Subject: Driverless mower for steep meadows

Dear design team,

We are a farmers' machinery cooperative in the mountains. Our members mow steep hay meadows with walking mowers, which is slow and dangerous. We want a self-driving, battery-powered mowing robot. Our workshop would build about ten a year for members and repair them with ordinary hand tools. Parts and labour should stay below EUR 45,000 each.

It must mow slopes of up to 35 degrees, uphill, downhill and across, and hold still there with the power off. We need at least 4 km/h, a cut at least 1.5 m wide, and a cutting height adjustable from 50 to 80 mm. The cutter should follow ground that tilts 10 degrees either way. Its weight on the ground must be adjustable on the move, from 150 to 500 N on level ground, because our turf ranges from firm to boggy. These are flower meadows, so please spare insects and small animals, and use nothing that can leak oil.

Our chargers and spares are 48 V. One charge should last two hours of mixed work. Expect wet grass, dust, rain and hidden stumps; hitting one with an end of the cutter must not bend the machine.

It travels on a trailer with a bed of 2.7 by 2.1 m under a 1.2 m cover, and may weigh 400 kg at most. We already own satellite survey antennas with 5/8-11 UNC sockets. Two go on each machine, at least 0.75 m apart.

Pressing a stop button, or losing the radio link, must bring the drive and cutter to rest within 2 seconds.

Please send us a proposal.

Kind regards,
Workshop manager

The designer's answer:

## What a 35 degree meadow asks

I budget 300 kg, but the pieces as drawn add up to 342 kg, so I calculate with 342.

- **Climbing:** 342 × 9.81 × sin 35° = 1,920 N along the slope.
- **Energy:** two hours at an average of 2.2 kW is 4.4 kWh.
- **Stump:** I take 1,700 N at one end of the cutter, my estimate of the push at which the machine turns aside.
- **Cutter weight:** it has to change by 350 N on the move.

## Choosing the layout

| Choice | Taken | Alternative | Why it loses |
|---|---|---|---|
| Running gear | one axle, two spiked drums | four driven drums of the same kind | two more drives (20 kg each) and drums (21 kg each) bring 342 kg to about 424, over the limit |
| Cutter weight | the axle slides under the body | slide the 37 kg battery | 350 N × 1.19 m / 363 N = 1.15 m of travel, the whole length of the body |
| Cutter | two knives moving against each other | rotating discs | they need more power than the battery can spare for two hours, and draw insects in |
| Knife motion | both knives move 33 mm | one knife over fixed fingers | a full 60 mm tooth per stroke nearly doubles the acceleration, with nothing to balance it |

The drums steer by their difference in speed. The mower hangs ahead on a lengthwise pivot, with 12 degrees of roll each way between rubber-sleeved pegs.

## Sliding the axle to set the cutter's weight

The centre of mass lies an estimated 215 mm ahead of the axle's zero position. The skids then carry 342 × 9.81 × 215 / 1,190 = 606 N. With the axle 280 mm forward, about 105 N is left. The range is 340 mm forward and 185 back. Near 320 forward the bar lifts, which serves for turns and tracks.

The carriage hangs from two size 25 rails and is moved by a 20 × 5 ball screw. Spiral covers and rubber skirts keep grass off them.

## Torque and force, axis by axis

| Axis | Needed | Drive gives | Bearings and structure |
|---|---|---|---|
| Each drum | 1,920 × 0.26 / 2 = 250 N m, about 300 with turf drag | 335 N m rated, 500 peak; the 64:1 reducer is rated at 350 | outer taper roller bearing √(1.68² + 1.92²) × 236 / 111 = 5.4 kN at peak pull, light for a 55 mm bore |
| Axle shift | body and mower, 228 kg × 9.81 × sin 35° = 1.3 kN | 4 kN at 50 mm/s | screw 15.2 kN, each rail carriage 26.5 kN |
| Knife crank | about 10 N m in usual work (1 kW at 1,000 rpm) | 22 N m rated, 55 peak | gearbox 85 N m; a hub slips at 60 |

Each drum's spring-applied brake holds 8 × 64 = 512 N m, twice what the slope asks. Motor speed gives 3,000 / 64 = 47 rpm, or 1.28 m/s.

## Two knives from one crank

Two opposed eccentrics of 10 mm throw drive one rod each. Rockers enlarge the 20 mm stroke by 347/210 to 33 mm, so the knives pass each other by 66 mm on a 60 mm tooth pitch. At 1.28 m/s and 2,000 strokes a minute the machine advances 38 mm per stroke, inside the 51 mm depth of the cutting edges.

The portal is a 48.3 × 8 mm tube. The stump load bends it by 1,700 × 790 mm at the lugs, which gives 152 MPa on the tube alone. The hollow roll spigot sees about 150 MPa. Both are S355. The rockers clamp onto the legs, so there is no hole or weld at the pivots. A level rib stiffens the beam in the direction in which the rods shake it.

Each skid swings about its nose. Four rows of holes set cuts of 45, 61, 77 and 98 mm.

## Making ten a year without expensive tools

The price aim rules out castings and press tools. Nearly everything is cut from sheet, tube or bar. The spikes are the exception: 140 per machine, 1,400 a year, justify one mould.

| Pieces | Material | Process and what it asks |
|---|---|---|
| Frame | S235 hollow section | sawn and welded; rail seats and screw pads faced together afterwards |
| Covers, deck, battery tray | 5052 sheet, mostly 2 to 3 mm | laser-cut and folded; straight bends only |
| Carriage table and cheeks | 6061 plate, 12 and 20 mm | laser-cut; milled where hub and reducer share a bore |
| Drum shell; spike | 5052, 4 mm; PA6-GF30 | rolled and welded; moulded, one screw each |
| Hub shaft, crank shaft | 42CrMo4 | turned; bearing seats ground |
| Portal, bar back | S355 tube | bent or sawn, welded; toes at lugs and feet ground |
| Rockers; rod eyes | 6061; C45 | milled from plate |
| Knife sections, 58 | 42CrMo4 | laser-cut; 0.5 mm hard skin on the blade, tough riveted root |
| Skids, knife clips and heads | 450 HB wear steel | laser-cut; skids and clips folded with wide radii |
| Mast | 6063 slot profile | sawn and drilled |

Motors, reducers, brakes, bearings, rails, cells, inverters and sensors are bought.

## Power, stopping and cables

Sixteen 100 Ah iron-phosphate cells give 5.1 kWh and sit at the rear, where they balance the mower. Descending 35 degrees at full speed returns 1,920 × 1.28 = 2.5 kW. If the pack is full, a 1.2 ohm resistor at 59 V takes 2.9 kW, but only for about ten seconds; by then the descent is slowed to 0.2 m/s. That still returns up to 1,920 × 0.2 = 384 W against the resistor's steady 300 W, so the limit must drop to 0.15 m/s before release.

A stop brakes drums and knives electrically. After 1.5 s a safety relay removes drive torque, opens two contactors and drops the brakes.

The carriage moves 525 mm, so the drum leads run through two energy chains in troughs. The knife motor's cables plug into the front hatch and arch over the visor.

## Building and servicing

1. Weld the frame; fit rails and shift screw.
2. Fit deck, electronics and battery, then covers and mast.
3. Hang the carriage with both drives; close its belly cover.
4. Bolt on the drums.
5. Build the mower aside on its prop legs, push its spigot home, secure it with a collar and one cross bolt, and turn the legs up.

Two hatches and the battery lid reach the electronics with the mast in place. Spikes, sections and skids change with hand tools. Levers release the drum brakes so that a dead machine can be winched.

## Check against the brief

| Target | Verdict |
|---|---|
| Mow 35° uphill and across | torque met, 335 against about 300 N m; grip to be tested |
| Mow 35° downhill | **missed**: about 820 N on the skids leaves 1,930 N on the drums to hold 1,920 N, a grip factor near 0.9 even with the skids' drag |
| Hold with power off | brake torque met, 512 against 250 N m; **missed** facing down, where grip is not expected; grip otherwise to be tested |
| 4 km/h | met, 4.6; reverse is limited to 0.5 m/s |
| 1.5 m cut | met, 1.74 m of knife |
| 50 to 80 mm height | met, 45 to 98 in four steps; sinking spikes raise the cut a few millimetres |
| 10° ground tilt | met, 12° |
| 150 to 500 N on the ground | estimated 105 to 606; to be tested |
| Spare wildlife; no oil to leak | no suction, no hydraulics; all gearboxes are grease-filled; the 13 felt rings at the knife guides are still listed as oiled and must be ordered greased, and the sintered bushes, which usually come soaked in oil, with a solid lubricant; effect on insects to be tested, and whether the thermal camera finds small animals in time |
| 48 V, two hours | 48 V met; 5.1 kWh × 0.9 (charged to 90%) / 2.2 kW = 2.1 h, to be tested; that runs the pack flat, so reserve and ageing must be reckoned in, and larger cells chosen if it falls short; steady climbing drains it sooner |
| Stump | about 150 MPa in S355 under a steady push; the blow at 1.28 m/s is not in that sum, and must be calculated and the stronger beam and the spigot sized for it; to be tested |
| Wet grass, dust, rain | sealed bearings, skirts and covers; to be tested |
| Repair with hand tools | met for spikes, knife sections and skids; welded parts need the workshop |
| Trailer and cover | met, 2.42 × 1.86 m, 1.03 m high |
| 400 kg | met, 342 by calculation |
| Antennas | met, 5/8-11 studs 870 mm apart |
| Stop in 2 s | the relay acts after 1.5 s; the radio's and brakes' own delays must fit into the 0.5 s left, to be worked out and to be tested; **missed** facing 35° down, for want of grip, until the winch is there |
| EUR 45,000 | not costed; stock sections, folded sheet, catalogue drives and a single mould serve it, but parts and hours must be priced before the yearly ten are released |

Trade-offs I accept, except where something must change before release:

- The steepest slopes are descended backwards or mown along the contour. Facing down them needs a winch anchored above, its rope on the tail bow, with a brake that drops whenever the machine stops or the radio link fails, and holds a 400 kg machine without power: 400 × 9.81 × sin 35° = 2,250 N. Anchor, rope and bow must be calculated, and setting up takes longer.
- The nose is light when climbing 35 degrees, so acceleration is limited to 1 m/s².
- The radar watches the way ahead, not the knives. Further safety sensors must stop the machine for anyone near the bar or behind it; their reach must be worked out, and tall grass may cause false stops.
- At full knife power the welds at the beam's rib are estimated at 36 MPa amplitude against a limit of 37. The beam itself must be made stronger, since a bigger rib would not relieve the tube at the rib's ends, and sized by a fatigue calculation with the usual safety factor; this adds weight ahead.
- The bar's bounce on its skids can meet the crank's 16.7 Hz on some ground. This stays open: it must be calculated for soft and firm turf, and a knife speed or damper chosen that avoids it, before release.
- The drums run about 30 mm outside the cut on each side.
- The uncoupled mower would fall back on its neck, as its centre of mass lies an estimated 260 mm behind the skids' soles. Two legs of 8 mm 6061 plate, carried upright behind the beam, are therefore turned end down on the divider clamps' bolts before uncoupling. They then stand 1.32 m apart and about 220 mm behind that centre. Turning them means undoing four nuts, and soft ground needs a board under them. They reach the floor with the skids set for the 45 mm cut; at 98 mm they end about 53 × 669 / 1,190 = 30 mm above it, and boards must fill that gap before the spigot is drawn, or the mower drops back.

The model below does not have the winch, the sensors or the stronger beam yet, and the bar's bounce is not settled. Next:

1. Calculate and draw these three, and settle the bounce; release waits for all of this.
2. Try winch and sensors on a 35 degree slope; release waits for this too.
3. Add their weight to the total, and recalculate the drums' torque, the load on the skids and where the bar lifts; release waits for this too. Their price need not hold up a first machine.

design.py (build123d, millimetres) builds the pieces and their assembly, and ends with product, the parts list, where each made piece names the folder of its shop programs. Its other words: bodies: what moves as one, the first standing still; joins: how the copies of a body hold; joints: a tree, each at 0 in the pose drawn; stops: copies that meet at the end of a range; loops: pins that close a linkage; couples: gears, screws, belts and cables; rolls: how it runs on the floor; springs: their two ends; cables: drawn only; order: each copy with the way it comes from, and how far; show: about six seconds of the product at work; along: threaded on before the wire is fixed; yearly: how many are made in a year; spec: the ratings, loads, sizes and flows of such a product; drives: what moves each axis; tools: tool points with their payload; unit: two parts of one bought reducer or screw; tolerances: datums, sizes and fits that matter, by piece. Part 1 of 6:

FILE: design.py
"""AMEA slope mowing robot: a 48 V single-axle carrier on spiked drums, with a sliding axle and a portal double-knife mower."""

import math

from build123d import *


# ---- Drums and their drives; lengths along the axle count from the middle of the machine
AXLE_Z = 260
DRUM_D, DRUM_T, DRUM_IN, DRUM_W = 426, 4, 450, 450
RIM_BAR, RIM_SWEEP = 12, 359.5
SEAM_GAP = 0.5
SPIKE_D, SPIKE_TIP, SPIKE_WALL, SPIKE_HOLE = 40, 12, 2.8, 6
SPIKE_H = AXLE_Z - DRUM_D / 2
SPIKE_ROWS, SPIKES_IN_ROW, SPIKE_FIRST, SPIKE_PITCH = 5, 14, 55, 80
SHELL_DRAIN, SHELL_DRAIN_IN = 6, 25
DISC_AT, DISC_T, DISC_WINDOW, DISC_WINDOW_PCD = 600, 12, 90, 290
WHEEL_PCD, WHEEL_BOLTS, WHEEL_SPIGOT, WHEEL_RING_T = 100, 5, 60, 6
WHEEL_DOWEL, DOWEL_ANGLES, DOWEL_PROUD = (10, 24), (36, 180), 10
WRAP_D, WRAP_T, WRAP_L = 160, 10, 45
HUB_D, HUB_END = 130, 578
HUB_FLANGE_D, HUB_FLANGE_T, HUB_PCD, HUB_PILOT = 194, 14, 170, 140
TAPER = (55, 100, 22.75)  # 30211: bore, outside, width
CUP_IN, CUP_OUT = 450, 538  # backs of the two cups
SEAL = (80, 100, 10)
REDUCER_IN, REDUCER_FLANGE_T, REDUCER_SHAFT, HUB_SOCKET, DRUM_RATIO = 270, 12, 32, 82, 64
MOTOR_BACK, MOTOR_FLANGE_T, MOTOR_PCD = 125, 12, 145  # 130 servo flange
BRAKE_D, BRAKE_L, BRAKE_PCD, BRAKE_BORE, ENCODER_PCD = 103, 49.8, 90, 19, 70
RELEASE_AT, RELEASE_SEAT, RELEASE_L = 36, 68, 180  # the brakes' hand levers point rearward through the belly cover
RELEASE_SWITCH, RELEASE_SWITCH_AT = (16, 28), 56

# ---- Axle carriage and its shift drive
BODY_HALF = 420
CARRIAGE_FRONT, CARRIAGE_REAR, CARRIAGE_TOP, CARRIAGE_LOW = -150, 205, 410, 130
TABLE_T, CHEEK_T, BELLY_T, BELLY_BRIM = 12, 20, 2, 27
BELLY_FRONT, BELLY_REAR = CARRIAGE_FRONT + BELLY_BRIM, CARRIAGE_REAR - BELLY_BRIM
TABLE_Z = CARRIAGE_TOP - TABLE_T
CHEEK_IN = BODY_HALF - CHEEK_T
CHEEK_SCREW_Y = (-130, -40, 70, 180)
TIE_D, TIE_Y, TIE_Z = 30, 85, 165
BELLY_SCREWS = [(x, y) for x in (-375, -130, 130, 375) for y in (CARRIAGE_FRONT + 12, CARRIAGE_REAR - 12)]
TABLE_PORT, DECK_PORT, PORT_D = (270, -56), (100, -112), 50  # M50 x 1.5 cable glands
CHAIN, CHAIN_ROOM, CHAIN_END_L, CHAIN_END_HOLES, CHAIN_HANGER = (23, 46), (16, 35), 36, 18, 45  # two energy chains on their sides
CHAIN_X, CHAIN_END_Y, CHAIN_BIGHT_Y = (88, 288), (-44, 12), 150  # the fixed and the moving run
TROUGH_T, TROUGH_WALL, TROUGH_END, TROUGH_SCREWS = 1.5, 22, 410, ((130, -50), (130, 170))
SPIGOT_NOTCH, POCKET_LOW = (210, 78), 356  # let the carriage run on round the mower's spigot
POCKET_SCREW_X, POCKET_SCREW_Y = 122, -96
SHIFT_RANGE = (-340, 185)  # the axle passes under the centre of mass at -320, and the bar lifts
RAIL_X, RAIL_Y, RAIL_L, RAIL_H, RAIL_PITCH, RAIL_HOLES = 330, -50, 880, 40, 60, 15  # size 25 profile rail
RAIL_Z = CARRIAGE_TOP + RAIL_H
BLOCK_Y, BLOCK_HOLES = (-97, 150), 35
SCREW_Y, SCREW_Z, SCREW_L, SCREW_LEAD = 320, 447, 690, 5  # ball screw 20 x 5
SCREW_COVER, COVER_COLLAR, COVER_SEAT, COVER_COILS = (27, 46), 4, 1.5, 12  # telescopic spiral covers: bore, outside
PEDESTAL_HALF, PEDESTAL_T, PEDESTAL_LIP, PEDESTAL_HOLE_X = 72, 25, 5, 58
PEDESTAL_PASSAGE, FLOAT_SEAT, NUT_PILOT, LANTERN_BORE = 28, 14, 36, 40
STOP_POST_X, STOP_DROP, STOP_POST_L = 46, 8, 40  # the buffers lie beside and under the screw, on posts that leave room for a closed cover
PAD_D, PAD_T, PAD_SPIGOT, NUT_SHIM = 30, 4, (16, 18), 1
PEDESTAL_LOW, PEDESTAL_SINK, KEY_HOLE = -31, (15, 9), 12
LIMIT_LEAD, LIMIT_GAP = 35, 2  # the nut block passes under a limit sensor so far before its buffers, and from there on it creeps
SHAFT_FLAT = 0.5  # for a set screw
NUT_BLOCK_AT, NUT_BLOCK_T, NUT_BLOCK_TOP, NUT_BLOCK_HOLE_X, NUT_PCD = 250, 40, 28, 48, 47
NUT_WELL, NUT_SINK = (60, 46, 12), 6  # the nut's flange is sunk in its block, so that the buffers stop the carriage before either cover is closed
NUT_SEAT = NUT_BLOCK_T - NUT_SINK
NUT_AT = NUT_BLOCK_AT + NUT_SEAT
NUT_ANGLES = (0, 45, 135, 180, 225, 315)  # DIN 69051 flange
THRUST, FLOAT = (15, 35, 15.9), (15, 32, 9)  # bearings 3202 and 6002
LANTERN, LANTERN_HOLES = (90, 62, 56), (76, 44)

# ---- Frame and covers
FRONT_Y, REAR_Y = -550, 600
FRAME_TOP, TUBE_WALL, TUBE_R = 510, 3, 5
BEAM_TUBE, CROSS_TUBE, MOUNT_TUBE, WING_TUBE = (40, 50), (60, 30), 40, 30
MOUNT_HALF, MOUNT_LOW, MOUNT_TOP, MOUNT_Y = 160, 200, 565, -535
MOUNT_PLATE_Y, MOUNT_PLATE_T = -540, 12
BEAM_FROM = MOUNT_Y + MOUNT_TUBE / 2 + BEAM_TUBE[0]
SEAT_BAR = (30, 10)
RIB_T, RIB_HEEL, RIB_TOE = 8, 88, 22
TAIL_D, TAIL_WALL, TAIL_R, TAIL_ROOT, TAIL_KNEE = 33.7, 4, 70, 480, 660
TAIL_HALF, TAIL_Y, TAIL_PITCH = 150, 820, 30  # the shoe lands at 37 degrees of pitch with the axle back, and at 21 with it forward
TAIL_Z = FRAME_TOP - BEAM_TUBE[1] - TAIL_D / 2
TAIL_SHOE, TAIL_SHOE_LIP = (200, 80, 4), 35
OUTRIGGERS, CAP_T = ((-300, 475), (55, 495), (567, 495)), 6  # y and z
PANEL_T = 3
RIVET_NUT_HOLE = 7  # M5 blind rivet nuts in the tubes
NUT_ROOM = 12  # holes in the cross beams, for the deck's clinch nuts
VISOR_FOLD, VISOR_TOP, VISOR_REACH = 577, 675, 42
FRONT_SCREW_X = (210, 298, 385, 408)
SILL = ((-545, 430), (257, 476), (597, 480))  # lower edge of the side panel
BAY_FROM, LID_TOP, LID_T, LID_SKIRT = 218.5, 652, 2, 28
LID_SCREW_Y, LID_SCREW_Z = (290, 540), 634
REAR_SCREW_X = (-270, -90, 90, 270)
STOP_X, SWITCH_X, CONTROLS_Z = 365, 275, 580  # controls on the rear panel
DECK_T, DECK_FROM, SPLASH_TOP = 3, -482, 574
SKIRT_T, SKIRT_LOW, SKIRT_LAP = 3, 420, 12
DECK_TOP = FRAME_TOP + DECK_T
DECK_SCREW_Y = (-440, -150, 170, 570)
CREASE_Y, CREASE_Z, HOOD_PITCH, HOOD_T, HOOD_R = -73, 745, 6, 2, 3
HOOD_HALF, HOOD_BACK, HOOD_WALL = 350, 275, 150
HOOD_SLOPE, HOOD_SLOPE_L = 15, 496
HOOD_DROP, HOOD_NOSE, HOOD_LIP = 213, 492, 24
HOOD_SCREW_Y, HOOD_SCREW_DROP = (-380, -80, 220), 228
GROMMET_T, LID_LINER = 2, (520, 330, 1)
WALL_EAR, WALL_GATE, LID_SEAL, LID_SEAL_DROP, SEAL_GAP = 126, 372, (10, 6), 133, 4
HATCH, HATCH_Y, HATCH_LAP, HATCH_FOAM, HATCH_GAP, HATCH_SCREW_X = (640, 236), 138, 20, 3, 2, (-300, -100, 100, 300)
FRONT_HATCH, FRONT_HATCH_Y = (640, 410), -235  # in the slope
TOOL_PLUG_X, TOOL_PLUG_DOWN, TOOL_PLUG_D, TOOL_PLUG_L = 150, 150, (40, 20), 55  # where the knife motor's power and encoder cables leave the slope

# ---- Battery and electronics
CELL, CELLS_IN_ROW, PACK_Y, POLE_Y, POLE_H = (50, 160, 115), 8, 400, 55, 4
TRAY_T, STRAP_W, STRAP_SCREW_X, BUSBAR_T, TERMINAL_T, TERMINAL_L = 2, 60, 232, 2, 0.8, 22
LINER_T, END_PLATE, END_PAD, PACK_FOAM = 1, (327, 100, 4), (10, 7), (18, 6, 4)  # foam: free and fitted thickness
POLE_COVER_T, POLE_COVER_LIFT, POLE_COVER_SCREW_X, LUG_NOTCH = 1.5, 8, 153, (45, 80)
BOARD, BOARD_AT, BOARD_LIFT = (120, 80, 1.6), (0, -110), 12
BOARD_HOLES = [(x, y) for x in (-55, 0, 55) for y in (-35, 35)]
BOARD_PLUGS = {"left brake": (-41, 34), "relay enable": (-15, 34), "shift brake": (15, 34), "right brake": (41, 34), "supply": (-53, -12),
               "safety relay": (-43, -30), "limit sensors": (-19, -30), "drive bus": (15, -30), "sensor bus": (39, -30)}
FOOT_T = 3
DECK_UNITS = {  # foot plate, height, screw holes, places (x, y and perhaps a turn)
    "Inverter": ((130, 200), 55, [(x, y) for x in (-50, 50) for y in (-92, 92)], [(-220, -105), (220, -105), (0, -395, 90)]),
    "Converter": ((160, 100), 38, [(-72, 0), (72, 0)], [(-210, -300)]),
    "Navigation computer": ((170, 120), 58, [(-77, 0), (77, 0)], [(210, -300)]),
    "Shift driver": ((120, 70), 32, [(-52, 0), (52, 0)], [(230, 120)]),
    "Safety relay": ((120, 50), 70, [(-52, 0), (52, 0)], [(-230, 120)]),
    "Contactor": ((90, 56), 68, [(-37, 0), (37, 0)], [(60, 170), (-60, 170)]),
    "Fuse block": ((170, 50), 36, [(-77, 0), (77, 0)], [(0, 80)]),
    "Battery manager": ((80, 150), 25, [(0, -67), (0, 67)], [(295, 455)]),
    "Main fuse": ((120, 40), 36, [(-52, 0), (52, 0)], [(310, 325)]),
    "Auxiliary fuses": ((100, 36), 30, [(-42, 0), (42, 0)], [(240, 180)]),
    "Brake chopper": ((120, 60), 35, [(-52, 0), (52, 0)], [(0, -20)]),
    "Brake resistor": ((60, 240), 30, [(0, -112), (0, 112)], [(368, -270)]),
}

# ---- Mast
PROFILE, SLOT, SLOT_FLOOR = 40, 8.2, 8
MAST_Y, MAST_Z, MAST_HALF, POST_X = 55, 905, 470, 385
MAST_TOP = MAST_Z + PROFILE / 2
ANTENNA_X, STUB_H = 435, 24
BAR_CAP_T, CAP_PEG, PROFILE_CORE, CABLE_TIE_X, CABLE_TIE = 4, 10, 6.8, (-315, -198.5), (4.8, 1.3)
ROUTER_X, RECEIVER_X, RADIO_X, UNIT_HOLES = -255, -146, 197, 70
RADAR_X, RADAR_Z, RADAR_HOLES = 317, 860, 50
SADDLE_H, SADDLE_HOLE_X, LIDAR_HOLES, THERMAL_HOLES = 35, 81, (36, 50), 20
CAMERA_Y, CAMERA_HOLES = 10, 120

# ---- Mower head and crank; heights count along the crank from the level of the rods
ROLL_Z, ROLL_RANGE, SPIGOT_D, SPIGOT_END = 400, 12, 50, -418
ROLL_FROM, ROLL_L, ROLL_D = -445, 118, 70
ROLL_BUSH, BUSH_FLANGE, END_PLAY = (50, 56, 30), 4, 0.3
COLLAR_L, LOCK_PIN_D = 20, 10
NECK_HALF, NECK_H, NECK_T = 70, 180, 16
NECK_Y = ROLL_FROM - ROLL_L - BUSH_FLANGE - END_PLAY
COLLAR_Y = ROLL_FROM + BUSH_FLANGE + END_PLAY
BUFFER_D, BUFFER_L, BUFFER_RISE, PEG_D = 28, 32, 75, 22
BUFFER_X = (NECK_HALF + BUFFER_D / 2 + BUFFER_RISE * math.sin(math.radians(ROLL_RANGE))) / math.cos(math.radians(ROLL_RANGE))
GAUGE_Z, GAUGE_HOLES = 290, 60
WEB_X, WEB_T, LUG_T, LUG_SHIM, LUG_BOLTS = 50, 10, 8, 1.5, ((-603, 326), (-610, 356), (-610, 410), (-610, 450))
LUG_X = WEB_X + WEB_T + LUG_SHIM
CRANK_TILT, THROW = 21, 10  # each knife strokes 33, so that the two pass each other by a tooth and a tenth
GUARD_D, GUARD_T, GUARD_LOW, GUARD_TOP, WINDOW_TOP, WINDOW_ANGLE = 190, 4, -30, 100, 30, 56
TUNNEL_W, TUNNEL_END, TUNNEL_T, TUNNEL_R = 90, 150, 2, 3
TUNNEL_BRIM, FLOOR_SCREWS, ROD_SEAL_T, ROD_SLOT = 71, (240, 122), 10, (44, 24)
HEAD_T, FLANGE_D, FLANGE_T, FLANGE_PCD, NOSE_D = 10, 176, 9, 152, 90
HEAD_BLANK_T, HEAD_FIXTURE = 12, (70, 130)  # the plate before it is faced, and two holes for the fixture
BELL_AT, BELL_TOP, BELL_WALL = GUARD_TOP + HEAD_T + FLANGE_T, 210, 10
GEARBOX_TOP, GEARBOX_PCD, KNIFE_MOTOR_W, KNIFE_MOTOR_PCD, KNIFE_MOTOR_TOP = 325, 80, 104, 115, 497
MOTOR_PLUGS = ((-12, 40, 40), (21, 24, 26))  # power and encoder: x, diameter, length
MAIN, MAIN_AT = (30, 62, 16), (41, 94)  # bearings 6206
BIG_END, BIG_END_AT, ECCENTRIC_W, CRANK_D = (55, 80, 13), 5, 20, 25  # bearings 61911
BIG_END_TIGHT = 0.01  # k5 and M6: together they take 9 to 29 of the bearing's 38 to 61 microns of clearance
ECCENTRIC_SEAT = 16  # ground so far, to a relief at the shoulder
BIG_END_SPACER = (62, 4.9)  # ends short of the eccentric's face, so that the end screw clamps the eccentrics alone
CRANK_WASHER, CRANK_SINK = (36, 6), 17.92  # ISO 10642 M8, flush, 4 above the guard's floor
CIRCLIP_T, CIRCLIP_GROOVE = 2.5, (83.5, 2.65)  # DIN 472
CRANK_KEY, CRANK_KEY_AT, COUPLING_KEY, COUPLING_KEY_AT, COUPLING_KEY_FLOOR = (8, 7, 36), 1, (6, 6, 28), 140, 6.5  # DIN 6885 A
EYE_R, EYE_NECK, EYE_L, EYE_LOW, EYE_TOP = 47, 26, 85, 1, 25
ROD_D, ROD_SHORT = 22, 34  # the rod ends this far from the ball's centre
TOMMY_HOLE = 6  # to hold the rod while it is tightened

# ---- Portal, rockers and cutter bar; the legs' frame has y up along a leg and z square to the portal
BEAM_Y, BEAM_Z, LEG_X, LEG_SLOPE, LEG_L = -700, 340, 860, 35, 409
PORTAL_D, PORTAL_R = 48.3, 150
PORTAL_WALL = 8  # seamless tube, which the rockers' pivots bend at every stroke
PIVOT_DOWN, ROCKER_LIFT, ROCKER_T, ROCKER_ARM, ROCKER_STEP, ROCKER_STEP_AT = 198, 34, 25, 210, 13.5, 185
ROCKER_OUTLINE = ((16, 232, 12), (36, 130, 80), (40, 0, 200), (30, -190, 200), (20, -300, 6))
PIVOT, PIVOT_LIP, PIVOT_CAP = (20, 47, 20.6), 4, 9  # bearing 3204
LEG_CLAMP, LEG_CLAMP_SCREWS, LEG_CLAMP_GAP, LEG_CAP_H = (78, 44), (62, 24), 4, 32
HOOP_D, HOOP_R, HOOP_FROM, HOOP_X, HOOP_DOWN, HOOP_LEAN = 8, 25, 690, 927, 160, 20
STIFFENER, STIFFENER_TAPER = (660, 25, 6), 60
BEAM_RIB, BEAM_RIB_TAPER, BEAM_RIB_NOSE = (900, 30, 10), 300, 5
LUG_CHIN, LUG_COPE = 42, 24  # how far a lug reaches down the stiffener, and the hole that keeps its weld off the rib's edge
ROD_END_W, ROD_PIN = 16, (12, 30)  # the fitted shoulder runs through the ball, and ends inside the rocker's bush
ROD_BUSH, ROD_BUSH_FLANGE, ROD_WASHER = (16, 13), (28, 2.5), (10.5, 30, 2.5)
SHOE_T, SHOE_R, TOE_Z, SHOE_SCREW_Y = 8, 10, 68, (-258, -276)
SHOE_PIN_D, SHOE_PIN_Y = 8, (-244, -290)
LINK_W, LINK_BACK, LINK_PIN_HOLE, LINK_SPACER_D = 28, 29, 10, 24  # the links run behind the knives, level with their backs
LINK_BALL, LINK_WASHER = (10, 19, 9, 6), 2  # GE10: bore, outside, ball width, ring width
LINK_SHOULDERS = {"Short link bolt": 20, "Link bolt": 30, "Long link bolt": 40}  # each ends inside its stack, which the nut clamps
CLAMP_X, CLAMP_W, CLAMP_BOLTS, CLAMP_FACE, CLAMP_CHIN = 680, 60, 38, 50, 21
DIVIDER_D, DIVIDER_WALL, DIVIDER_DIP, DIVIDER_R, DIVIDER_ROOT = 18, 2.5, 24, 60, 25
DIVIDER_KNEE, DIVIDER_END = (77, -450), 25  # the knee from the beam's axis at the clamp; the tip beyond its bolt in the skid
SWATH_T, SWATH_FOLD, SWATH_EAR_X, SWATH_EAR_Z = 3, 42, (-12, 65), 146
PROP_LEG_W, PROP_LEG_T = 25, 8
FOOT_W, FOOT_PLATE_T, FOOT_BOLTS = 70, 8, 40
BRACE, BRACE_Y, BRACE_SLOPE = (60, 8), -1087, 45
BAR, BAR_Y, BAR_TOP = (1510, 60, 30), -1110, 55  # a hollow section: with the braced feet, the mode that the rockers drive lies at 23 Hz and more, over the crank's 16.7
BAR_END_X, CLIP_SEAT = 920, (56, 10)
BAR_MID = BAR_TOP - BAR[2] / 2
SKID_T, SKID_R, SKID_NOSE_W, SKID_LIP_Y, SKID_LIP_Z = 5, 12, 40, -400, 175  # lengths count from the bar's middle
SKID_TOE, SKID_BALL, SKID_HEEL, SKID_RISE = -115, -45, 100, 6  # the sole is flat under the knives, and from the ball it rises to the heel
SKID_BOLTS, SKID_STEP, SKID_SETTINGS, SKID_CUSHION = 36, 2.4, 4, (6, 18, 4)  # the skid swings about its nose, for cuts of 45 (as drawn), 61, 77 and 98
KNIFE_Y, KNIFE_Z, SECTIONS, TOOTH, SECTION_L, SECTION_T = -1190, 45, 29, 60, 75, 2.5
SECTION_SHOULDER, SECTION_TIP, EDGE_ANGLE = 24, 10, 40
HARD_SKIN = 0.5  # on the blade only: the edges lie in it, and the core and the riveted root stay tough
BACK, RIVET_D, RIVET_PITCH, RIVET_SINK = (18, 5), 5, 30, 8
GUIDE_PITCH, GUIDES, GUIDE_L, GUIDE_W, GUIDE_Z = 120, 13, 156, 32, 62
UPPER_ARM_T, LOWER_ARM_T, HEAD_ARM_T, ARM_BEND = 3, 6, 5, 1.5  # the stiff arms' inside radius is 1.5 thicknesses
STUD_AHEAD, STUD_COLLAR, STUD_LAND = 22, 20, 1.5  # the arms press over the blades, ahead of the knife backs
ARM_BUSH, ARM_BUSH_HEAD, HEAD_BUSH = (12, 18, 12), (22, 4), (16, 20, 6)  # DIN 172, and sintered bronze
CLIP_X, CLIP_W, CLIP_T, CLIP_LIFT, CLIP_SLOPE, CLIP_TIP, CLIP_GAP = 798, 46, 5, 12, 20, (14, 38), 0.2
KNIFE_HEAD_T, HEAD_RIVETS, HEAD_SLEEVE_D, HEAD_SLEEVE_L, SLEEVE_PLAY = 6, slice(3, 9), HEAD_BUSH[0], HEAD_BUSH[2] + 0.3, 0.08
HOLDER_W, HOLDER_LOW, HOLDER_H, GUIDE_BUSH, GUIDE_FLANGE = 38, 23, 33.8, (16, 22, 16), (28, 3)
HOLDER_WELL, GUIDE_CAP_H, GUIDE_FELT, CLIP_BOLTS = (30, 7.5), 4, (37, 5.5), 30
GUIDE_SHIM = 2  # a pack under each arm and clip: leaves are taken out as the knives wear

LEAD_IN, RELIEF = 0.5, 3  # chamfer of a seat; width of the groove in which a grinding wheel runs out
TIGHT, PIVOT_TIGHT, KEY_TIGHT = 0.04, 0.03, 0.02  # interference of bearing rings, and of a key in its P9 seat
PITCHES = {3: 0.5, 4: 0.7, 5: 0.8, 6: 1, 8: 1.25, 10: 1.5, 12: 1.75}  # ISO 261 coarse threads
CLEAR = {3: 3.4, 4: 4.5, 5: 5.5, 6: 6.6, 8: 9, 10: 11, 12: 13.5}  # ISO 273 medium clearance holes

# ---- Directions and frames
UP, DOWN, RIGHT, LEFT, BACKWARD, FORWARD = (0, 0, 1), (0, 0, -1), (1, 0, 0), (-1, 0, 0), (0, 1, 0), (0, -1, 0)
SIDES = (-1, 1)
STANDING = (Align.CENTER, Align.CENTER, Align.MIN)
FLIP, TO_FRONT, TO_REAR, TO_SIDE = Rot(180, 0, 0), Rot(90, 0, 0), Rot(-90, 0, 0), Plane.YZ.location
AXLES = [Pos(0, 0, AXLE_Z) * Rot(0, 0, turn) * Rot(0, 90, 0) for turn in (180, 0)]  # z runs outward, x down
SHIFT = Pos(0, SCREW_Y, SCREW_Z) * TO_FRONT
HOOD = Pos(0, CREASE_Y, CREASE_Z) * Rot(HOOD_PITCH, 0, 0)
SLOPE = HOOD * Rot(HOOD_SLOPE, 0, 0)
LEGS = Pos(0, BEAM_Y, BEAM_Z) * Rot(LEG_SLOPE, 0, 0)
ROCKERS = [LEGS * Pos(s * LEG_X, -PIVOT_DOWN, ROCKER_LIFT) for s in SIDES]


def spot(frame, x=0, y=0, z=0):
    """Where a point of that frame lies."""
    return tuple((frame * Pos(x, y, z)).position)


def heading(frame, way=UP):
    """Where a direction of that frame points."""
    return tuple(Vector(spot(frame, *way)) - frame.position)


BALL_LIFT = ROCKER_STEP + ROD_BUSH_FLANGE[1] + ROD_END_W / 2
CRANK = Pos(0, *spot(ROCKERS[1], 0, ROCKER_ARM, BALL_LIFT)[1:]) * Rot(CRANK_TILT, 0, 0)
SHAFT = CRANK * Rot(0, 0, -90)  # at a dead centre, where the two knives' teeth cover each other
BIG_END_MID = BIG_END_AT + BIG_END[2] / 2
ROD_L, ROD_DIP = math.hypot(LEG_X - THROW, BIG_END_MID), math.degrees(math.atan2(BIG_END_MID, LEG_X - THROW))
ROD_AXIS = Pos(0, 0, BIG_END_MID) * Rot(0, ROD_DIP, 0)  # through the centres of the big end and of the rocker's ball
THROWS = [SHAFT * FLIP, SHAFT]  # the lower eccentric drives the left rod
EYES = [CRANK * Pos(s * THROW, 0, 0) * Rot(0, 90 - 90 * s, 0) for s in SIDES]
RODS = [eye * ROD_AXIS for eye in EYES]
SHOE_BEND = (TOE_Z + SHOE_T + SHOE_R - spot(ROCKERS[1], z=SHOE_R)[2]) / math.sin(math.radians(LEG_SLOPE))
SHOE_KNEE = spot(ROCKERS[1], 0, SHOE_BEND, SHOE_R)
KNIFE_T = SECTION_T + BACK[1]
LINK_Y, LINK_Z = KNIFE_Y + LINK_BACK, [KNIFE_Z - s * (KNIFE_T - LINK_BALL[2] / 2) for s in SIDES]
SECTION_X = [(k - (SECTIONS - 1) / 2) * TOOTH for k in range(SECTIONS)]
RIVET_X = [x + s * RIVET_PITCH / 2 for x in SECTION_X for s in SIDES]
GUIDE_X = [(k - (GUIDES - 1) / 2) * GUIDE_PITCH for k in range(GUIDES)]
HEAD_X = GUIDE_X[-1]  # the outermost guides hold the knife heads; inward of them the arms take turns, and two upper ones meet in the middle
UPPER_X, LOWER_X = GUIDE_X[2:7:2] + GUIDE_X[7::2], GUIDE_X[1:7:2] + GUIDE_X[8:-1:2]
LINK_L = LEG_X - HEAD_X
RAIL_HOLE_AT = [(k - (RAIL_HOLES - 1) / 2) * RAIL_PITCH for k in range(RAIL_HOLES)]
SPIKE_SEATS = [Rot(0, 0, (k + row % 2 / 2) * 360 / SPIKES_IN_ROW) * Pos(DRUM_D / 2, 0, SPIKE_FIRST + row * SPIKE_PITCH) * Rot(0, 90, 0)
               for row in range(SPIKE_ROWS) for k in range(SPIKES_IN_ROW)]


# ================================================================ Features

def circle_of(pcd, count, z, start=0):
    return [spot(Rot(0, 0, start + 360 * k / count), pcd / 2, 0, z) for k in range(count)]


def corners_of(size, z):
    return [(a * size[0] / 2, b * size[1] / 2, z) for a in SIDES for b in SIDES]


def pair_of(pitch, y=0, z=0, x=0):
    return [(x + s * pitch / 2, y, z) for s in SIDES]


def both_halves(half):
    """A symmetric row of corners from its half at +x."""
    return [*half, *[(-c[0], *c[1:]) for c in reversed(half)]]


def outline(corners):
    """A sketch through corners (x, y) or (x, y, radius)."""
    points = [c[:2] for c in corners]
    turning = sum(a[0] * b[1] - b[0] * a[1] for a, b in zip(points, points[1:] + points[:1]))
    with BuildSketch() as sketch:
        Polygon(*(points if turning > 0 else points[::-1]), align=None)
        for x, y, radius in (c for c in corners if len(c) == 3):
            fillet(sketch.vertices().sort_by_distance((x, y, 0))[0], radius)
    return sketch.sketch


def pad(corners, depth, plane=Plane.XY, mode=Mode.ADD):
    extrude(plane * outline(corners), depth, dir=plane.z_dir, mode=mode)


def slab(length, width, low, high, radius=0, at=(0, 0), mode=Mode.ADD):
    """An upright block with rounded corners."""
    corners = [(at[0] + a * length / 2, at[1] + b * width / 2) + ((radius,) if radius else ()) for a, b in ((-1, -1), (1, -1), (1, 1), (-1, 1))]
    pad(corners, high - low, Plane.XY.offset(low), mode)


def turn(profile, mode=Mode.ADD):
    """Revolves a profile of (diameter, z) about z."""
    revolve(Plane.XZ * outline([(d / 2, *rest) for d, *rest in profile]), Axis.Z, mode=mode)


def boss(points, way, d, length, mode=Mode.ADD):
    with Locations(*[Plane(origin=p, z_dir=way).location for p in points]):
        Cylinder(d / 2, length, align=STANDING, mode=mode)


def drill(points, way, d, depth):
    """Plain holes; a thread that runs right through is such a hole at its major diameter."""
    boss(points, way, d, depth, Mode.SUBTRACT)


def fit_bore(mouth, way, d, depth):
    """A bored seat with a lead-in."""
    with BuildPart(mode=Mode.PRIVATE) as tool:
        turn([(0, 0), (d + 2 * LEAD_IN, 0), (d, LEAD_IN), (d, depth), (0, depth)])
    add(Plane(origin=mouth, z_dir=way).location * tool.part, mode=Mode.SUBTRACT)


def blind(points, way, d, depth):
    """Blind holes, with the drill's point."""
    with BuildPart(mode=Mode.PRIVATE) as tool:
        turn([(0, 0), (d, 0), (d, depth), (0, depth + 0.3 * d)])
    add([Plane(origin=p, z_dir=way).location * tool.part for p in points], mode=Mode.SUBTRACT)


def tap(points, way, d, depth):
    """Blind threads, with the core hole three pitches deeper and the drill's point."""
    core, deep = d - PITCHES[d], depth + 3 * PITCHES[d]
    with BuildPart(mode=Mode.PRIVATE) as tool:
        turn([(0, 0), (d, 0), (d, depth), (core, depth), (core, deep), (0, deep + 0.3 * core)])
    add([Plane(origin=p, z_dir=way).location * tool.part for p in points], mode=Mode.SUBTRACT)


def strip(path, t, radius, width, plane=Plane.YZ):
    """A bent strip: path gives the corners of its middle plane, radius is inside, and it lies evenly about the plane."""
    points = [Vector(*p) for p in path]
    ways = [(b - a).normalized() for a, b in zip(points, points[1:])]
    left, right = [], []
    for p, before, after in zip(points, ways[:1] + ways, ways + ways[-1:]):
        out = Vector(-before.Y - after.Y, before.X + after.X) * (t / 2 / (1 + before.dot(after)))
        hand = before.cross(after).Z
        radii = [(), ()] if abs(hand) < 1e-6 else [(radius,), (radius + t,)][::1 if hand > 0 else -1]
        left.append(((p + out).X, (p + out).Y, *radii[0]))
        right.append(((p - out).X, (p - out).Y, *radii[1]))
    pad(left + right[::-1], width, plane.offset(-width / 2))


def flange(plane, a, b, angle, t, radius):
    """Bends a sheet that lies on plane along its edge a to b (metal to the right), up by angle. Gives the plane of the next wall: x along the edge, y outward."""
    start, end = plane.from_local_coords(a), plane.from_local_coords(b)
    root = Plane(origin=start, x_dir=end - start, z_dir=plane.z_dir).location
    centre = t + radius if angle > 0 else -radius
    face = Face(Wire.make_polygon([spot(root, x, 0, z) for x, z in ((0, 0), ((end - start).length, 0), ((end - start).length, t), (0, t))]))
    revolve(face, Axis(spot(root, z=centre), (end - start) * angle), abs(angle))
    return Plane(root * Pos(0, 0, centre) * Rot(angle, 0, 0) * Pos(0, 0, -centre))


def tube(width, height, length, plane):
    """Steel hollow section from the plane along its normal."""
    with BuildSketch(plane) as section:
        RectangleRounded(width, height, TUBE_R)
        RectangleRounded(width - 2 * TUBE_WALL, height - 2 * TUBE_WALL, TUBE_R - TUBE_WALL, mode=Mode.SUBTRACT)
    extrude(section.sketch, length)


def bent_tube(points, radius, d, wall=None):
    """A tube, or without a wall a rod, along corners: its straights are extruded, its bends revolved."""
    with BuildLine(mode=Mode.PRIVATE) as path:
        FilletPolyline(*points, radius=radius)
    with BuildSketch(mode=Mode.PRIVATE) as section:
        Circle(d / 2)
        if wall:
            Circle(d / 2 - wall, mode=Mode.SUBTRACT)
    across = path.edges().filter_by(GeomType.CIRCLE)[0].normal()
    for run in path.wire().order_edges():
        start = Plane(origin=run @ 0, x_dir=across.cross(run % 0), z_dir=run % 0) * section.sketch
        if run.geom_type == GeomType.LINE:
            extrude(start, run.length, dir=run % 0)
        else:
            revolve(start, Axis(run.arc_center, (run % 0).cross(run % 1)), math.degrees(run.length / radius))


def key_block(width, reach, low, high, mode=Mode.ADD):
    """A key, or a hub's keyway, that reaches so far from the axis along +x."""
    slab(reach, width, low, high, at=(reach / 2, 0), mode=mode)


def keyseat(key, floor, z):
    """A shaft's round-ended keyway that opens toward +x."""
    width, _, length = key
    with BuildSketch(Plane.YZ.offset(floor)) as seat:
        with Locations((0, z)):
            SlotOverall(length, width - KEY_TIGHT, rotation=90)
    extrude(seat.sketch, width, mode=Mode.SUBTRACT)


def hexagon(across, low, high, mode=Mode.ADD):
    with BuildSketch(Plane.XY.offset(low)) as flats:
        RegularPolygon(across / 2, 6, major_radius=False)
    extrude(flats.sketch, high - low, mode=mode)


def turned(outside, inside=None):
    """A plain turned piece from its outer profile and its bore, both rising in z."""
    with BuildPart() as piece:
        turn(outside + (inside or [(0, outside[0][1]), (0, outside[-1][1])])[::-1])
    return piece.part


def ring(bore, d, length, low=0):
    return turned([(d, low), (d, low + length)], [(bore, low), (bore, low + length)])


# ================================================================ Standard parts

def cap_screw(d, length):  # ISO 4762
    head, key = {3: (5.5, 2.5), 4: (7, 3), 5: (8.5, 4), 6: (10, 5), 8: (13, 6), 10: (16, 8), 12: (18, 10)}[d]
    with BuildPart() as screw:
        turn([(0, -length), (d, -length), (d, 0), (head, 0), (head, 0.9 * d), (0.9 * head, d), (0, d)])
        hexagon(key, 0.45 * d, d, Mode.SUBTRACT)
    return screw.part


def button_screw(d, length):  # ISO 7380
    head, key = {5: (9.5, 3), 6: (10.5, 4), 8: (14, 5)}[d]
    with BuildPart() as screw:
        turn([(0, -length), (d, -length), (d, 0), (head, 0), (head, 0.08 * d), (0.9 * head, 0.24 * d), (1.3 * key, 0.55 * d), (0, 0.55 * d)])
        hexagon(key, 0.22 * d, d, Mode.SUBTRACT)
    return screw.part


def make_crank_bolt():  # ISO 10642 M8 x 20
    with BuildPart() as screw:
        turn([(0, -20), (8, -20), (8, (8 - CRANK_SINK) / 2), (CRANK_SINK, 0), (0, 0)])
        hexagon(5, -3.5, 0, Mode.SUBTRACT)
    return screw.part


def hex_bolt(d, length):  # ISO 4017
    across, head = {8: (13, 5.3), 10: (16, 6.4), 12: (18, 7.5)}[d]
    with BuildPart() as bolt:
        hexagon(across, 0, head)
        boss([(0, 0, 0)], DOWN, d, length)
    return bolt.part


def lock_nut(d):  # ISO 7040
    across, body, high = {6: (10, 5.2, 7), 8: (13, 6.8, 9.2), 10: (16, 8.4, 11.4), 12: (18, 10.8, 14.4)}[d]
    with BuildPart() as nut:
        hexagon(across, 0, body)
        turn([(0, body), (0.94 * across, body), (0.8 * across, high), (0, high)])
        drill([(0, 0, 0)], UP, d, high)
    return nut.part


def make_jam_nut():  # ISO 4035 M12
    with BuildPart() as nut:
        hexagon(18, 0, 6)
        drill([(0, 0, 0)], UP, 12, 6)
    return nut.part


def shaft_nut(d, outside, high):  # slotted round nut
    with BuildPart() as nut:
        turn([(d, 0), (d + (outside - d) / 2, 0), (outside, high / 4), (outside, high), (d, high)])
        with PolarLocations(outside / 2, 4):
            Box(4, 5, high, align=STANDING, mode=Mode.SUBTRACT)
    return nut.part


def clinch_nut(d):
    shank, body = {4: (5.4, 7.9), 5: (6.4, 8.7)}[d]
    return turned([(shank, -0.9), (shank, 0), (body, 0), (body, 2)], [(d, -0.9), (d, 2)])


def make_rivet_nut():  # M5, its reduced head flush; the collar that it folds behind the wall is left off
    return turned([(RIVET_NUT_HOLE, -12.5), (RIVET_NUT_HOLE, -LEAD_IN), (RIVET_NUT_HOLE + 2 * LEAD_IN, 0)], [(5, -12.5), (5, -7), (5.6, -7), (5.6, 0)])


def make_spike_screw():
    return turned([(1.1, -25), (5.5, -20.6), (5.5, 0), (10.5, 0), (10.5, 2.6), (6.9, 4.5)])


def knife_rivet(grip):  # countersunk in the section, closed to a round head
    return turned([(7.8, 0.1), (RIVET_D, 1.5), (RIVET_D, grip), (8.6, grip), (7, grip + 1.8), (3, grip + 2.8)])


def inner_ring(size):
    bore, d, width = size
    return ring(bore, bore + 0.32 * (d - bore), width)


def outer_ring(size):  # with its balls and seals
    bore, d, width = size
    return ring(bore + 0.32 * (d - bore) + 0.1, d, width)


def make_hub_bearing_cup():  # its back on z = 0
    return turned([(TAPER[1], 0), (TAPER[1], 18)], [(84, 0), (94, 18)])


def make_hub_bearing_cone():  # with its rollers
    bore, _, width = TAPER
    return turned([(68, 1.75), (68, 2.7), (85.4, 2.7), (93.9, 18), (76, 20), (76, width)], [(bore, 1.75), (bore, width)])


def make_hub_seal():
    bore, d, width = SEAL
    return turned([(d, 0), (d, width)], [(d - 5, 0), (d - 5, 7), (bore + 6, 7), (bore + 6, 1), (bore + 3, 1), (bore, 3), (bore + 3, 7), (bore, width)])


def make_hub_cap():  # ribbed plug in the hollow hub shaft
    return turned([(40.1, -12), (40.1, 0), (46, 0), (44, 3)], [(35, -12), (35, 0), (0, 0), (0, 3)])


def tube_plug(d, wall):
    ribs = d - 2 * wall + 0.6
    return turned([(ribs, -12), (ribs, 0), (d, 0), (d - 2, 4), (d / 3, 7)])


def set_screw(d, length):  # ISO 4026
    with BuildPart() as screw:
        turn([(0, -length), (0.85 * d, -length), (d, 0.075 * d - length), (d, 0), (0, 0)])
        hexagon(d / 2, -0.55 * d, 0, Mode.SUBTRACT)
    return screw.part


def make_cable_gland():  # its insert, which seals and grips each cable, is left off
    with BuildPart() as gland:
        hexagon(57, 0, 8)
        turn([(0, -20), (PORT_D, -20), (PORT_D, 8), (56, 8), (56, 24), (50, 28), (0, 28)])
        drill([(0, 0, -20)], UP, PORT_D - 6, 48)
    return gland.part


def rubber_buffer(d, high, thread, stud):
    return turned([(thread, -stud), (thread, 0), (d, 0), (d, high - 1), (d - 2, high)])


def parallel_key(width, high, length):  # DIN 6885 A, its underside on x = 0
    with BuildPart() as key:
        with BuildSketch(Plane.YZ):
            SlotOverall(length, width, rotation=90)
        extrude(amount=high)
    return key.part


def dowel(d, length):  # ISO 2338 m6
    return turned([(d - 2, 0), (d + 0.01, 1), (d + 0.01, length - 1), (d - 2, length)])


def make_circlip():  # DIN 472, as fitted; it thins toward its lugs
    outer, lug, gap = CIRCLIP_GROOVE[0] / 2, 8.5, 10
    with BuildPart() as clip:
        with BuildSketch():
            Circle(outer)
            with Locations((0, -1.4)):
                Circle(outer - 5.6, mode=Mode.SUBTRACT)
            with Locations(*pair_of(gap + lug, lug / 2 + 1.4 - outer)):
                Circle(lug / 2)
                Circle(1.5, mode=Mode.SUBTRACT)
            Rectangle(gap + 1, 2 * outer, align=(Align.CENTER, Align.MAX), mode=Mode.SUBTRACT)
        extrude(amount=CIRCLIP_T)
    return clip.part


SHOULDER_SIZES = {10: (8, 13, 6.25, 2.8, 16, 7, 5), 12: (10, 16, 7.9, 3.4, 18, 9, 6)}  # thread and its length, neck and its length, head and its height, key


def shoulder_screw(length, size=LINK_BALL[0]):  # ISO 7379
    d, (thread, tail, neck, neck_l, head, high, key) = size - 0.02, SHOULDER_SIZES[size]
    with BuildPart() as screw:
        turn([(0, -length - tail), (thread, -length - tail), (thread, -length - neck_l), (neck, -length - neck_l), (neck, -length), (d, -length), (d, 0),
              (head, 0), (head, 0.9 * high), (head - 0.2 * high, high), (0, high)])
        hexagon(key, high - 0.9 * key, high, Mode.SUBTRACT)
    return screw.part


def flange_nut(d):  # DIN 6927
    across, wide = {8: (13, 17.9), 10: (15, 21.8)}[d]
    with BuildPart() as nut:
        hexagon(across, 0, d)
        turn([(0, 0), (wide, 0), (wide, 1.2), (across - 0.5, 2.2), (0, 2.2)])
        drill([(0, 0, 0)], UP, d, d)
    return nut.part


def flanged_bush(size, collar, tight):
    """Its flange seats on z = 0 and lies above it; the length counts the flange."""
    (bore, d, length), (wide, high) = size, collar
    return turned([(d + tight, high - length), (d + tight, 0), (wide, 0), (wide, high)], [(bore, high - length), (bore, high)])


def joint_ball(bore, d, width):
    with BuildPart() as ball:
        Sphere(d / 2)
        Box(d, d, width, mode=Mode.INTERSECT)
        Cylinder(bore / 2, width, mode=Mode.SUBTRACT)
    return ball.part


def make_rod_end():  # M12 male, the stud toward -x
    with BuildPart() as eye:
        Cylinder(16, 12)
        chamfer(eye.edges().filter_by(GeomType.CIRCLE), 1)
        boss([(-13, 0, 0)], LEFT, 11, 8)
        boss([(-21, 0, 0)], LEFT, 12, 33)
        Sphere(11.15, mode=Mode.SUBTRACT)
    return eye.part


def make_link_bearing_ring():
    with BuildPart() as race:
        Cylinder(LINK_BALL[1] / 2, LINK_BALL[3])
        Sphere(8.03, mode=Mode.SUBTRACT)
    return race.part


def rail_section(play):
    w, waist = 11.5 + play, 8.3 + play
    return both_halves([(w, -play), (w, 10), (waist, 12.8), (waist, 15), (w, 17.6), (w, 21 + play), (w - 1, 22 + play)])


def make_rail():  # its seat on z = 0, along y
    with BuildPart() as rail:
        pad(rail_section(0), RAIL_L, Plane.XZ.offset(-RAIL_L / 2))
        with Locations(*[(0, y, 22) for y in RAIL_HOLE_AT]):
            CounterBoreHole(3.5, 5.5, 9)
    return rail.part


def make_rail_block():
    with BuildPart() as block:
        slab(48, 58, 5.5, RAIL_H)
        slab(46.5, 84, 5.5, RAIL_H - 2)  # end caps with wipers
        pad(rail_section(0.15), 84, Plane.XZ.offset(-42), Mode.SUBTRACT)
        drill(corners_of((BLOCK_HOLES, BLOCK_HOLES), RAIL_H), DOWN, 6, 8)
    return block.part


NUT_HOLES = [spot(Rot(0, 0, angle), NUT_PCD / 2)[:2] for angle in NUT_ANGLES]
NUT_BODY, NUT_FLANGE = 41, 10
CHAIN_END_MOUTHS = [(0, s * CHAIN_END_HOLES / 2, 0) for s in SIDES]
COVER_ENDS = [(PEDESTAL_LIP - COVER_SEAT, NUT_AT - NUT_BODY), (SCREW_L + COVER_SEAT, NUT_AT + NUT_FLANGE)]  # at a pedestal, at the nut


def make_ball_screw():  # the shoulder for the fixed bearing on z = 0
    with BuildPart() as screw:
        add(turned([(11, -48), (12, -47.5), (12, -28), (15, -28), (15, 0), (20, 0), (20, SCREW_L), (15.01, SCREW_L), (15.01, SCREW_L + 12), (14, SCREW_L + 12.5)]))
        slab(12, 2 * SHAFT_FLAT, -48, -33, at=(0, -6), mode=Mode.SUBTRACT)
    return screw.part


def make_ball_nut():  # the flange seats on z = 0
    with BuildPart() as nut:
        turn([(20, -NUT_BODY), (NUT_PILOT - 0.02, -NUT_BODY), (NUT_PILOT - 0.02, 0), (58, 0), (58, NUT_FLANGE), (20, NUT_FLANGE)])
        add(ring(20, SCREW_COVER[0] - 0.2, NUT_BODY + NUT_FLANGE + 2 * COVER_COLLAR, -NUT_BODY - COVER_COLLAR))  # the wipers' collars
        Box(60, 44, 100, mode=Mode.INTERSECT)
        drill([(x, y, 0) for x, y in NUT_HOLES], UP, CLEAR[6], 10)
    return nut.part


def screw_cover(wide_end, narrow_end):  # a coiled strip that springs out to fill its place; its coils are drawn as rings
    bore, d = SCREW_COVER
    step, pitch = (d - bore) / (COVER_COILS + 0.5), abs(narrow_end - wide_end) / COVER_COILS
    coils = [(d - k * step, (k + end) * pitch) for k in range(COVER_COILS) for end in (0, 1)]
    return turned(coils, [(size - 1.5 * step, z - (0 < n < len(coils) - 1)) for n, (size, z) in enumerate(coils)])


def make_stop_post():  # M6 stud and socket
    with BuildPart() as post:
        hexagon(13, 0, STOP_POST_L)
        boss([(0, 0, 0)], DOWN, 6, 12)
        drill([(0, 0, STOP_POST_L)], DOWN, 6, 20)
    return post.part


def make_chain_end():  # its foot on z = 0, open along y
    with BuildPart() as bracket:
        slab(CHAIN[0], CHAIN_END_L, 0, CHAIN[1], 2)
        slab(CHAIN_ROOM[0], CHAIN_END_L, 8, 8 + CHAIN_ROOM[1], mode=Mode.SUBTRACT)
        drill(CHAIN_END_MOUTHS, UP, 5, 8)
    return bracket.part


SHIFT_GRUBS = [(0, -16, 6), (0, -16, 30)]  # mouths of the set screws' threads
KNIFE_GRUB = (-27.5, 0, 18)


def make_shift_coupling():  # bellows between two hubs
    with BuildPart() as coupling:
        turn([(32, 0), (32, 12), (27, 12), (27, 24), (32, 24), (32, 36), (12, 36), (12, 18), (14, 18), (14, 0)])
        drill(SHIFT_GRUBS, BACKWARD, 6, 12)
    return coupling.part


def make_shift_motor():  # gearbox, motor, brake and encoder behind the flange face at z = 0
    with BuildPart() as case:
        slab(*LANTERN[:2], -10, 0, 6)
        turn([(0, -70), (60, -70), (60, -5), (LANTERN_BORE - 0.02, -5), (LANTERN_BORE - 0.02, 3), (0, 3)])
        slab(60, 60, -205, -70, 8)
        boss([(0, 0, -205)], DOWN, 54, 25)
        slab(16, 24, -190, -150, 3, at=(38, 0))  # plug housing
        drill([(0, 0, 3)], DOWN, 14.1, 43)
        drill(corners_of(LANTERN_HOLES, 0), DOWN, CLEAR[5], 10)
    return case.part


def make_shift_motor_shaft():
    with BuildPart() as shaft:
        add(turned([(14, -39.9), (14, 24.5), (13, 25)]))
        slab(14, 2 * SHAFT_FLAT, 8, 25, at=(0, -7), mode=Mode.SUBTRACT)
    return shaft.part


def make_drum_reducer():  # in the frame of the axle
    with BuildPart() as case:
        flange_in = CHEEK_IN - REDUCER_FLANGE_T
        turn([(0, REDUCER_IN + 10), (128, REDUCER_IN + 10), (128, flange_in), (HUB_FLANGE_D, flange_in), (HUB_FLANGE_D, CHEEK_IN),
              (HUB_PILOT - 0.04, CHEEK_IN), (HUB_PILOT - 0.04, CHEEK_IN + 5), (HUB_PILOT - 2, CHEEK_IN + 6), (0, CHEEK_IN + 6)])
        slab(130, 130, REDUCER_IN, REDUCER_IN + 20, 14)
        turn([(0, REDUCER_IN), (110, REDUCER_IN), (110, REDUCER_IN + 4), (44.1, REDUCER_IN + 4), (44.1, 320), (106, 320), (106, 385),
              (REDUCER_SHAFT + 0.1, 385), (REDUCER_SHAFT + 0.1, BODY_HALF), (0, BODY_HALF)], Mode.SUBTRACT)
        drill(circle_of(HUB_PCD, 6, flange_in), UP, CLEAR[10], REDUCER_FLANGE_T)
        drill(circle_of(MOTOR_PCD, 4, REDUCER_IN, 45), UP, 8, 17)
    return case.part


def make_drum_reducer_carrier():  # planet carrier with the keyed output shaft
    with BuildPart() as carrier:
        turn([(0, 330.5), (105, 330.5), (105, 384.9), (REDUCER_SHAFT - 0.02, 384.9), (REDUCER_SHAFT - 0.02, 489), (REDUCER_SHAFT - 2, 490), (0, 490)])
        key_block(9.96, 19, 414, 484)
    return carrier.part


def make_drum_reducer_sun():  # input hub and sun gear
    with BuildPart() as sun:
        turn([(44, REDUCER_IN + 6), (44, 330.3), (0, 330.3), (0, 315.1), (22, 315.1), (22, REDUCER_IN + 6)])
        key_block(6, 13.8, REDUCER_IN, 315, Mode.SUBTRACT)
    return sun.part

def make_drum_motor():  # housing with the stator
    with BuildPart() as case:
        turn([(BRAKE_BORE + 0.1, MOTOR_BACK), (126, MOTOR_BACK), (126, REDUCER_IN - 5), (109.97, REDUCER_IN - 5), (109.97, REDUCER_IN + 3.5), (22.1, REDUCER_IN + 3.5),
              (22.1, 245), (81, 245), (81, 145), (BRAKE_BORE + 0.1, 145)])
        slab(130, 130, REDUCER_IN - MOTOR_FLANGE_T, REDUCER_IN, 14)
        slab(26, 50, 145, 195, 4, at=(-70, 0))  # plug housing
        drill([(0, 0, 245)], UP, 22.1, 30)
        drill(circle_of(MOTOR_PCD, 4, REDUCER_IN, 45), DOWN, CLEAR[8], MOTOR_FLANGE_T)
        drill(circle_of(BRAKE_PCD, 6, MOTOR_BACK, 30), UP, 5, 14)
    return case.part


def make_drum_motor_rotor():
    with BuildPart() as rotor:
        turn([(0, 43), (12, 43), (12, 76), (BRAKE_BORE, 76), (BRAKE_BORE, 145.2), (80, 145.2), (80, 244.8), (22, 244.8), (22, 315), (0, 315)])
        key_block(6, 12, 98, 116)
        key_block(6, 13.5, 280, 312)
    return rotor.part


RELEASE_MOUTH = (RELEASE_SEAT, 0, RELEASE_AT)


def make_drum_brake():  # flange, sleeves, armature, coil and the hand release's yoke; its mounting face on z = 0
    yoke = BRAKE_D / 2 + 1.5
    with BuildPart() as brake:
        turn([(31, 0), (BRAKE_D, 0), (BRAKE_D, 7), (31, 7)])
        boss(circle_of(BRAKE_PCD, 3, 7), UP, 9, 7.2)
        turn([(31, 14.2), (BRAKE_D - 1, 14.2), (BRAKE_D - 1, 20), (BRAKE_D, 20), (BRAKE_D, BRAKE_L - 1), (BRAKE_D - 2, BRAKE_L), (31, BRAKE_L)])
        revolve(Rot(0, 0, -100) * (Plane.XZ * outline([(yoke, RELEASE_AT - 8), (yoke + 3, RELEASE_AT - 8), (yoke + 3, RELEASE_AT + 8), (yoke, RELEASE_AT + 8)])), Axis.Z, 200)
        for s in SIDES:
            boss([(0, s * (yoke - 3), RELEASE_AT)], (0, s, 0), 8, 8)
        boss([RELEASE_MOUTH], LEFT, 14, RELEASE_SEAT - yoke - 0.5)
        drill([RELEASE_MOUTH], LEFT, 8, 12)
        slab(*RELEASE_SWITCH, RELEASE_AT - 21, RELEASE_AT - 11, 2, (RELEASE_SWITCH_AT, 0))  # the switch, and its plunger, which the yoke opens as it leaves its rest
        boss([(yoke + 1.5, 0, RELEASE_AT - 11)], UP, 2.5, 3)
        drill(circle_of(BRAKE_PCD, 3, 0), UP, 5.3, BRAKE_L)
        drill(circle_of(ENCODER_PCD, 2, BRAKE_L, 90), DOWN, 4, 10)
    return brake.part


def make_release_lever():  # M8, with its knob
    return turned([(8, -10), (8, 0), (10, 0), (10, RELEASE_L - 24), (20, RELEASE_L - 18, 4), (20, RELEASE_L, 8)])


def make_drum_brake_disc():
    with BuildPart() as disc:
        turn([(BRAKE_BORE, 7.1), (77, 7.1), (77, 14.1), (30, 14.1), (30, 27.1), (BRAKE_BORE, 27.1)])
        key_block(6, 12.3, 7, 28, Mode.SUBTRACT)
    return disc.part


def make_drum_encoder():
    with BuildPart() as case:
        slab(16, ENCODER_PCD + 12, 0, FOOT_T, 5)
        turn([(0, 0), (56, 0), (56, 20), (52, 22), (0, 22)])
        drill([(0, 0, 0)], UP, 24.1, 22)
        drill(circle_of(ENCODER_PCD, 2, 0, 90), UP, CLEAR[4], FOOT_T)
    return case.part


ENCODER_GRUB = (12, 0, 27)


def make_drum_encoder_hub():  # its collar stands out of the case
    with BuildPart() as hub:
        turn([(12, 1), (24, 1), (24, 32), (12, 32)])
        drill([ENCODER_GRUB], LEFT, 4, 8)
    return hub.part


def make_knife_gearbox():  # in the frame of the crank
    with BuildPart() as case:
        turn([(0, BELL_TOP - 3), (59.98, BELL_TOP - 3), (59.98, BELL_TOP), (94, BELL_TOP), (94, 235), (92, 235), (92, 262), (98, 262), (98, GEARBOX_TOP - 10), (0, GEARBOX_TOP - 10)])
        slab(KNIFE_MOTOR_W, KNIFE_MOTOR_W, GEARBOX_TOP - 28, GEARBOX_TOP, 12)
        turn([(0, 200), (20.1, 200), (20.1, 232), (76, 232), (76, 266), (40.1, 266), (40.1, GEARBOX_TOP - 4), (95, GEARBOX_TOP - 4), (95, GEARBOX_TOP), (0, GEARBOX_TOP)], Mode.SUBTRACT)
        drill(circle_of(GEARBOX_PCD, 4, BELL_TOP, 45), UP, 6, 14)
        drill(circle_of(KNIFE_MOTOR_PCD, 4, GEARBOX_TOP, 45), DOWN, 8, 17)
    return case.part


def make_knife_gearbox_carrier():
    with BuildPart() as carrier:
        turn([(0, 167), (19.98, 167), (19.98, 232.1), (75, 232.1), (75, 261.5), (0, 261.5)])
        key_block(6, 12.5, 169, 197)
    return carrier.part


def make_knife_gearbox_sun():
    with BuildPart() as sun:
        turn([(0, 261.7), (40, 261.7), (40, GEARBOX_TOP - 6), (19, GEARBOX_TOP - 6), (19, 284.9), (0, 284.9)])
        key_block(6, 12.3, 285, GEARBOX_TOP, Mode.SUBTRACT)
    return sun.part
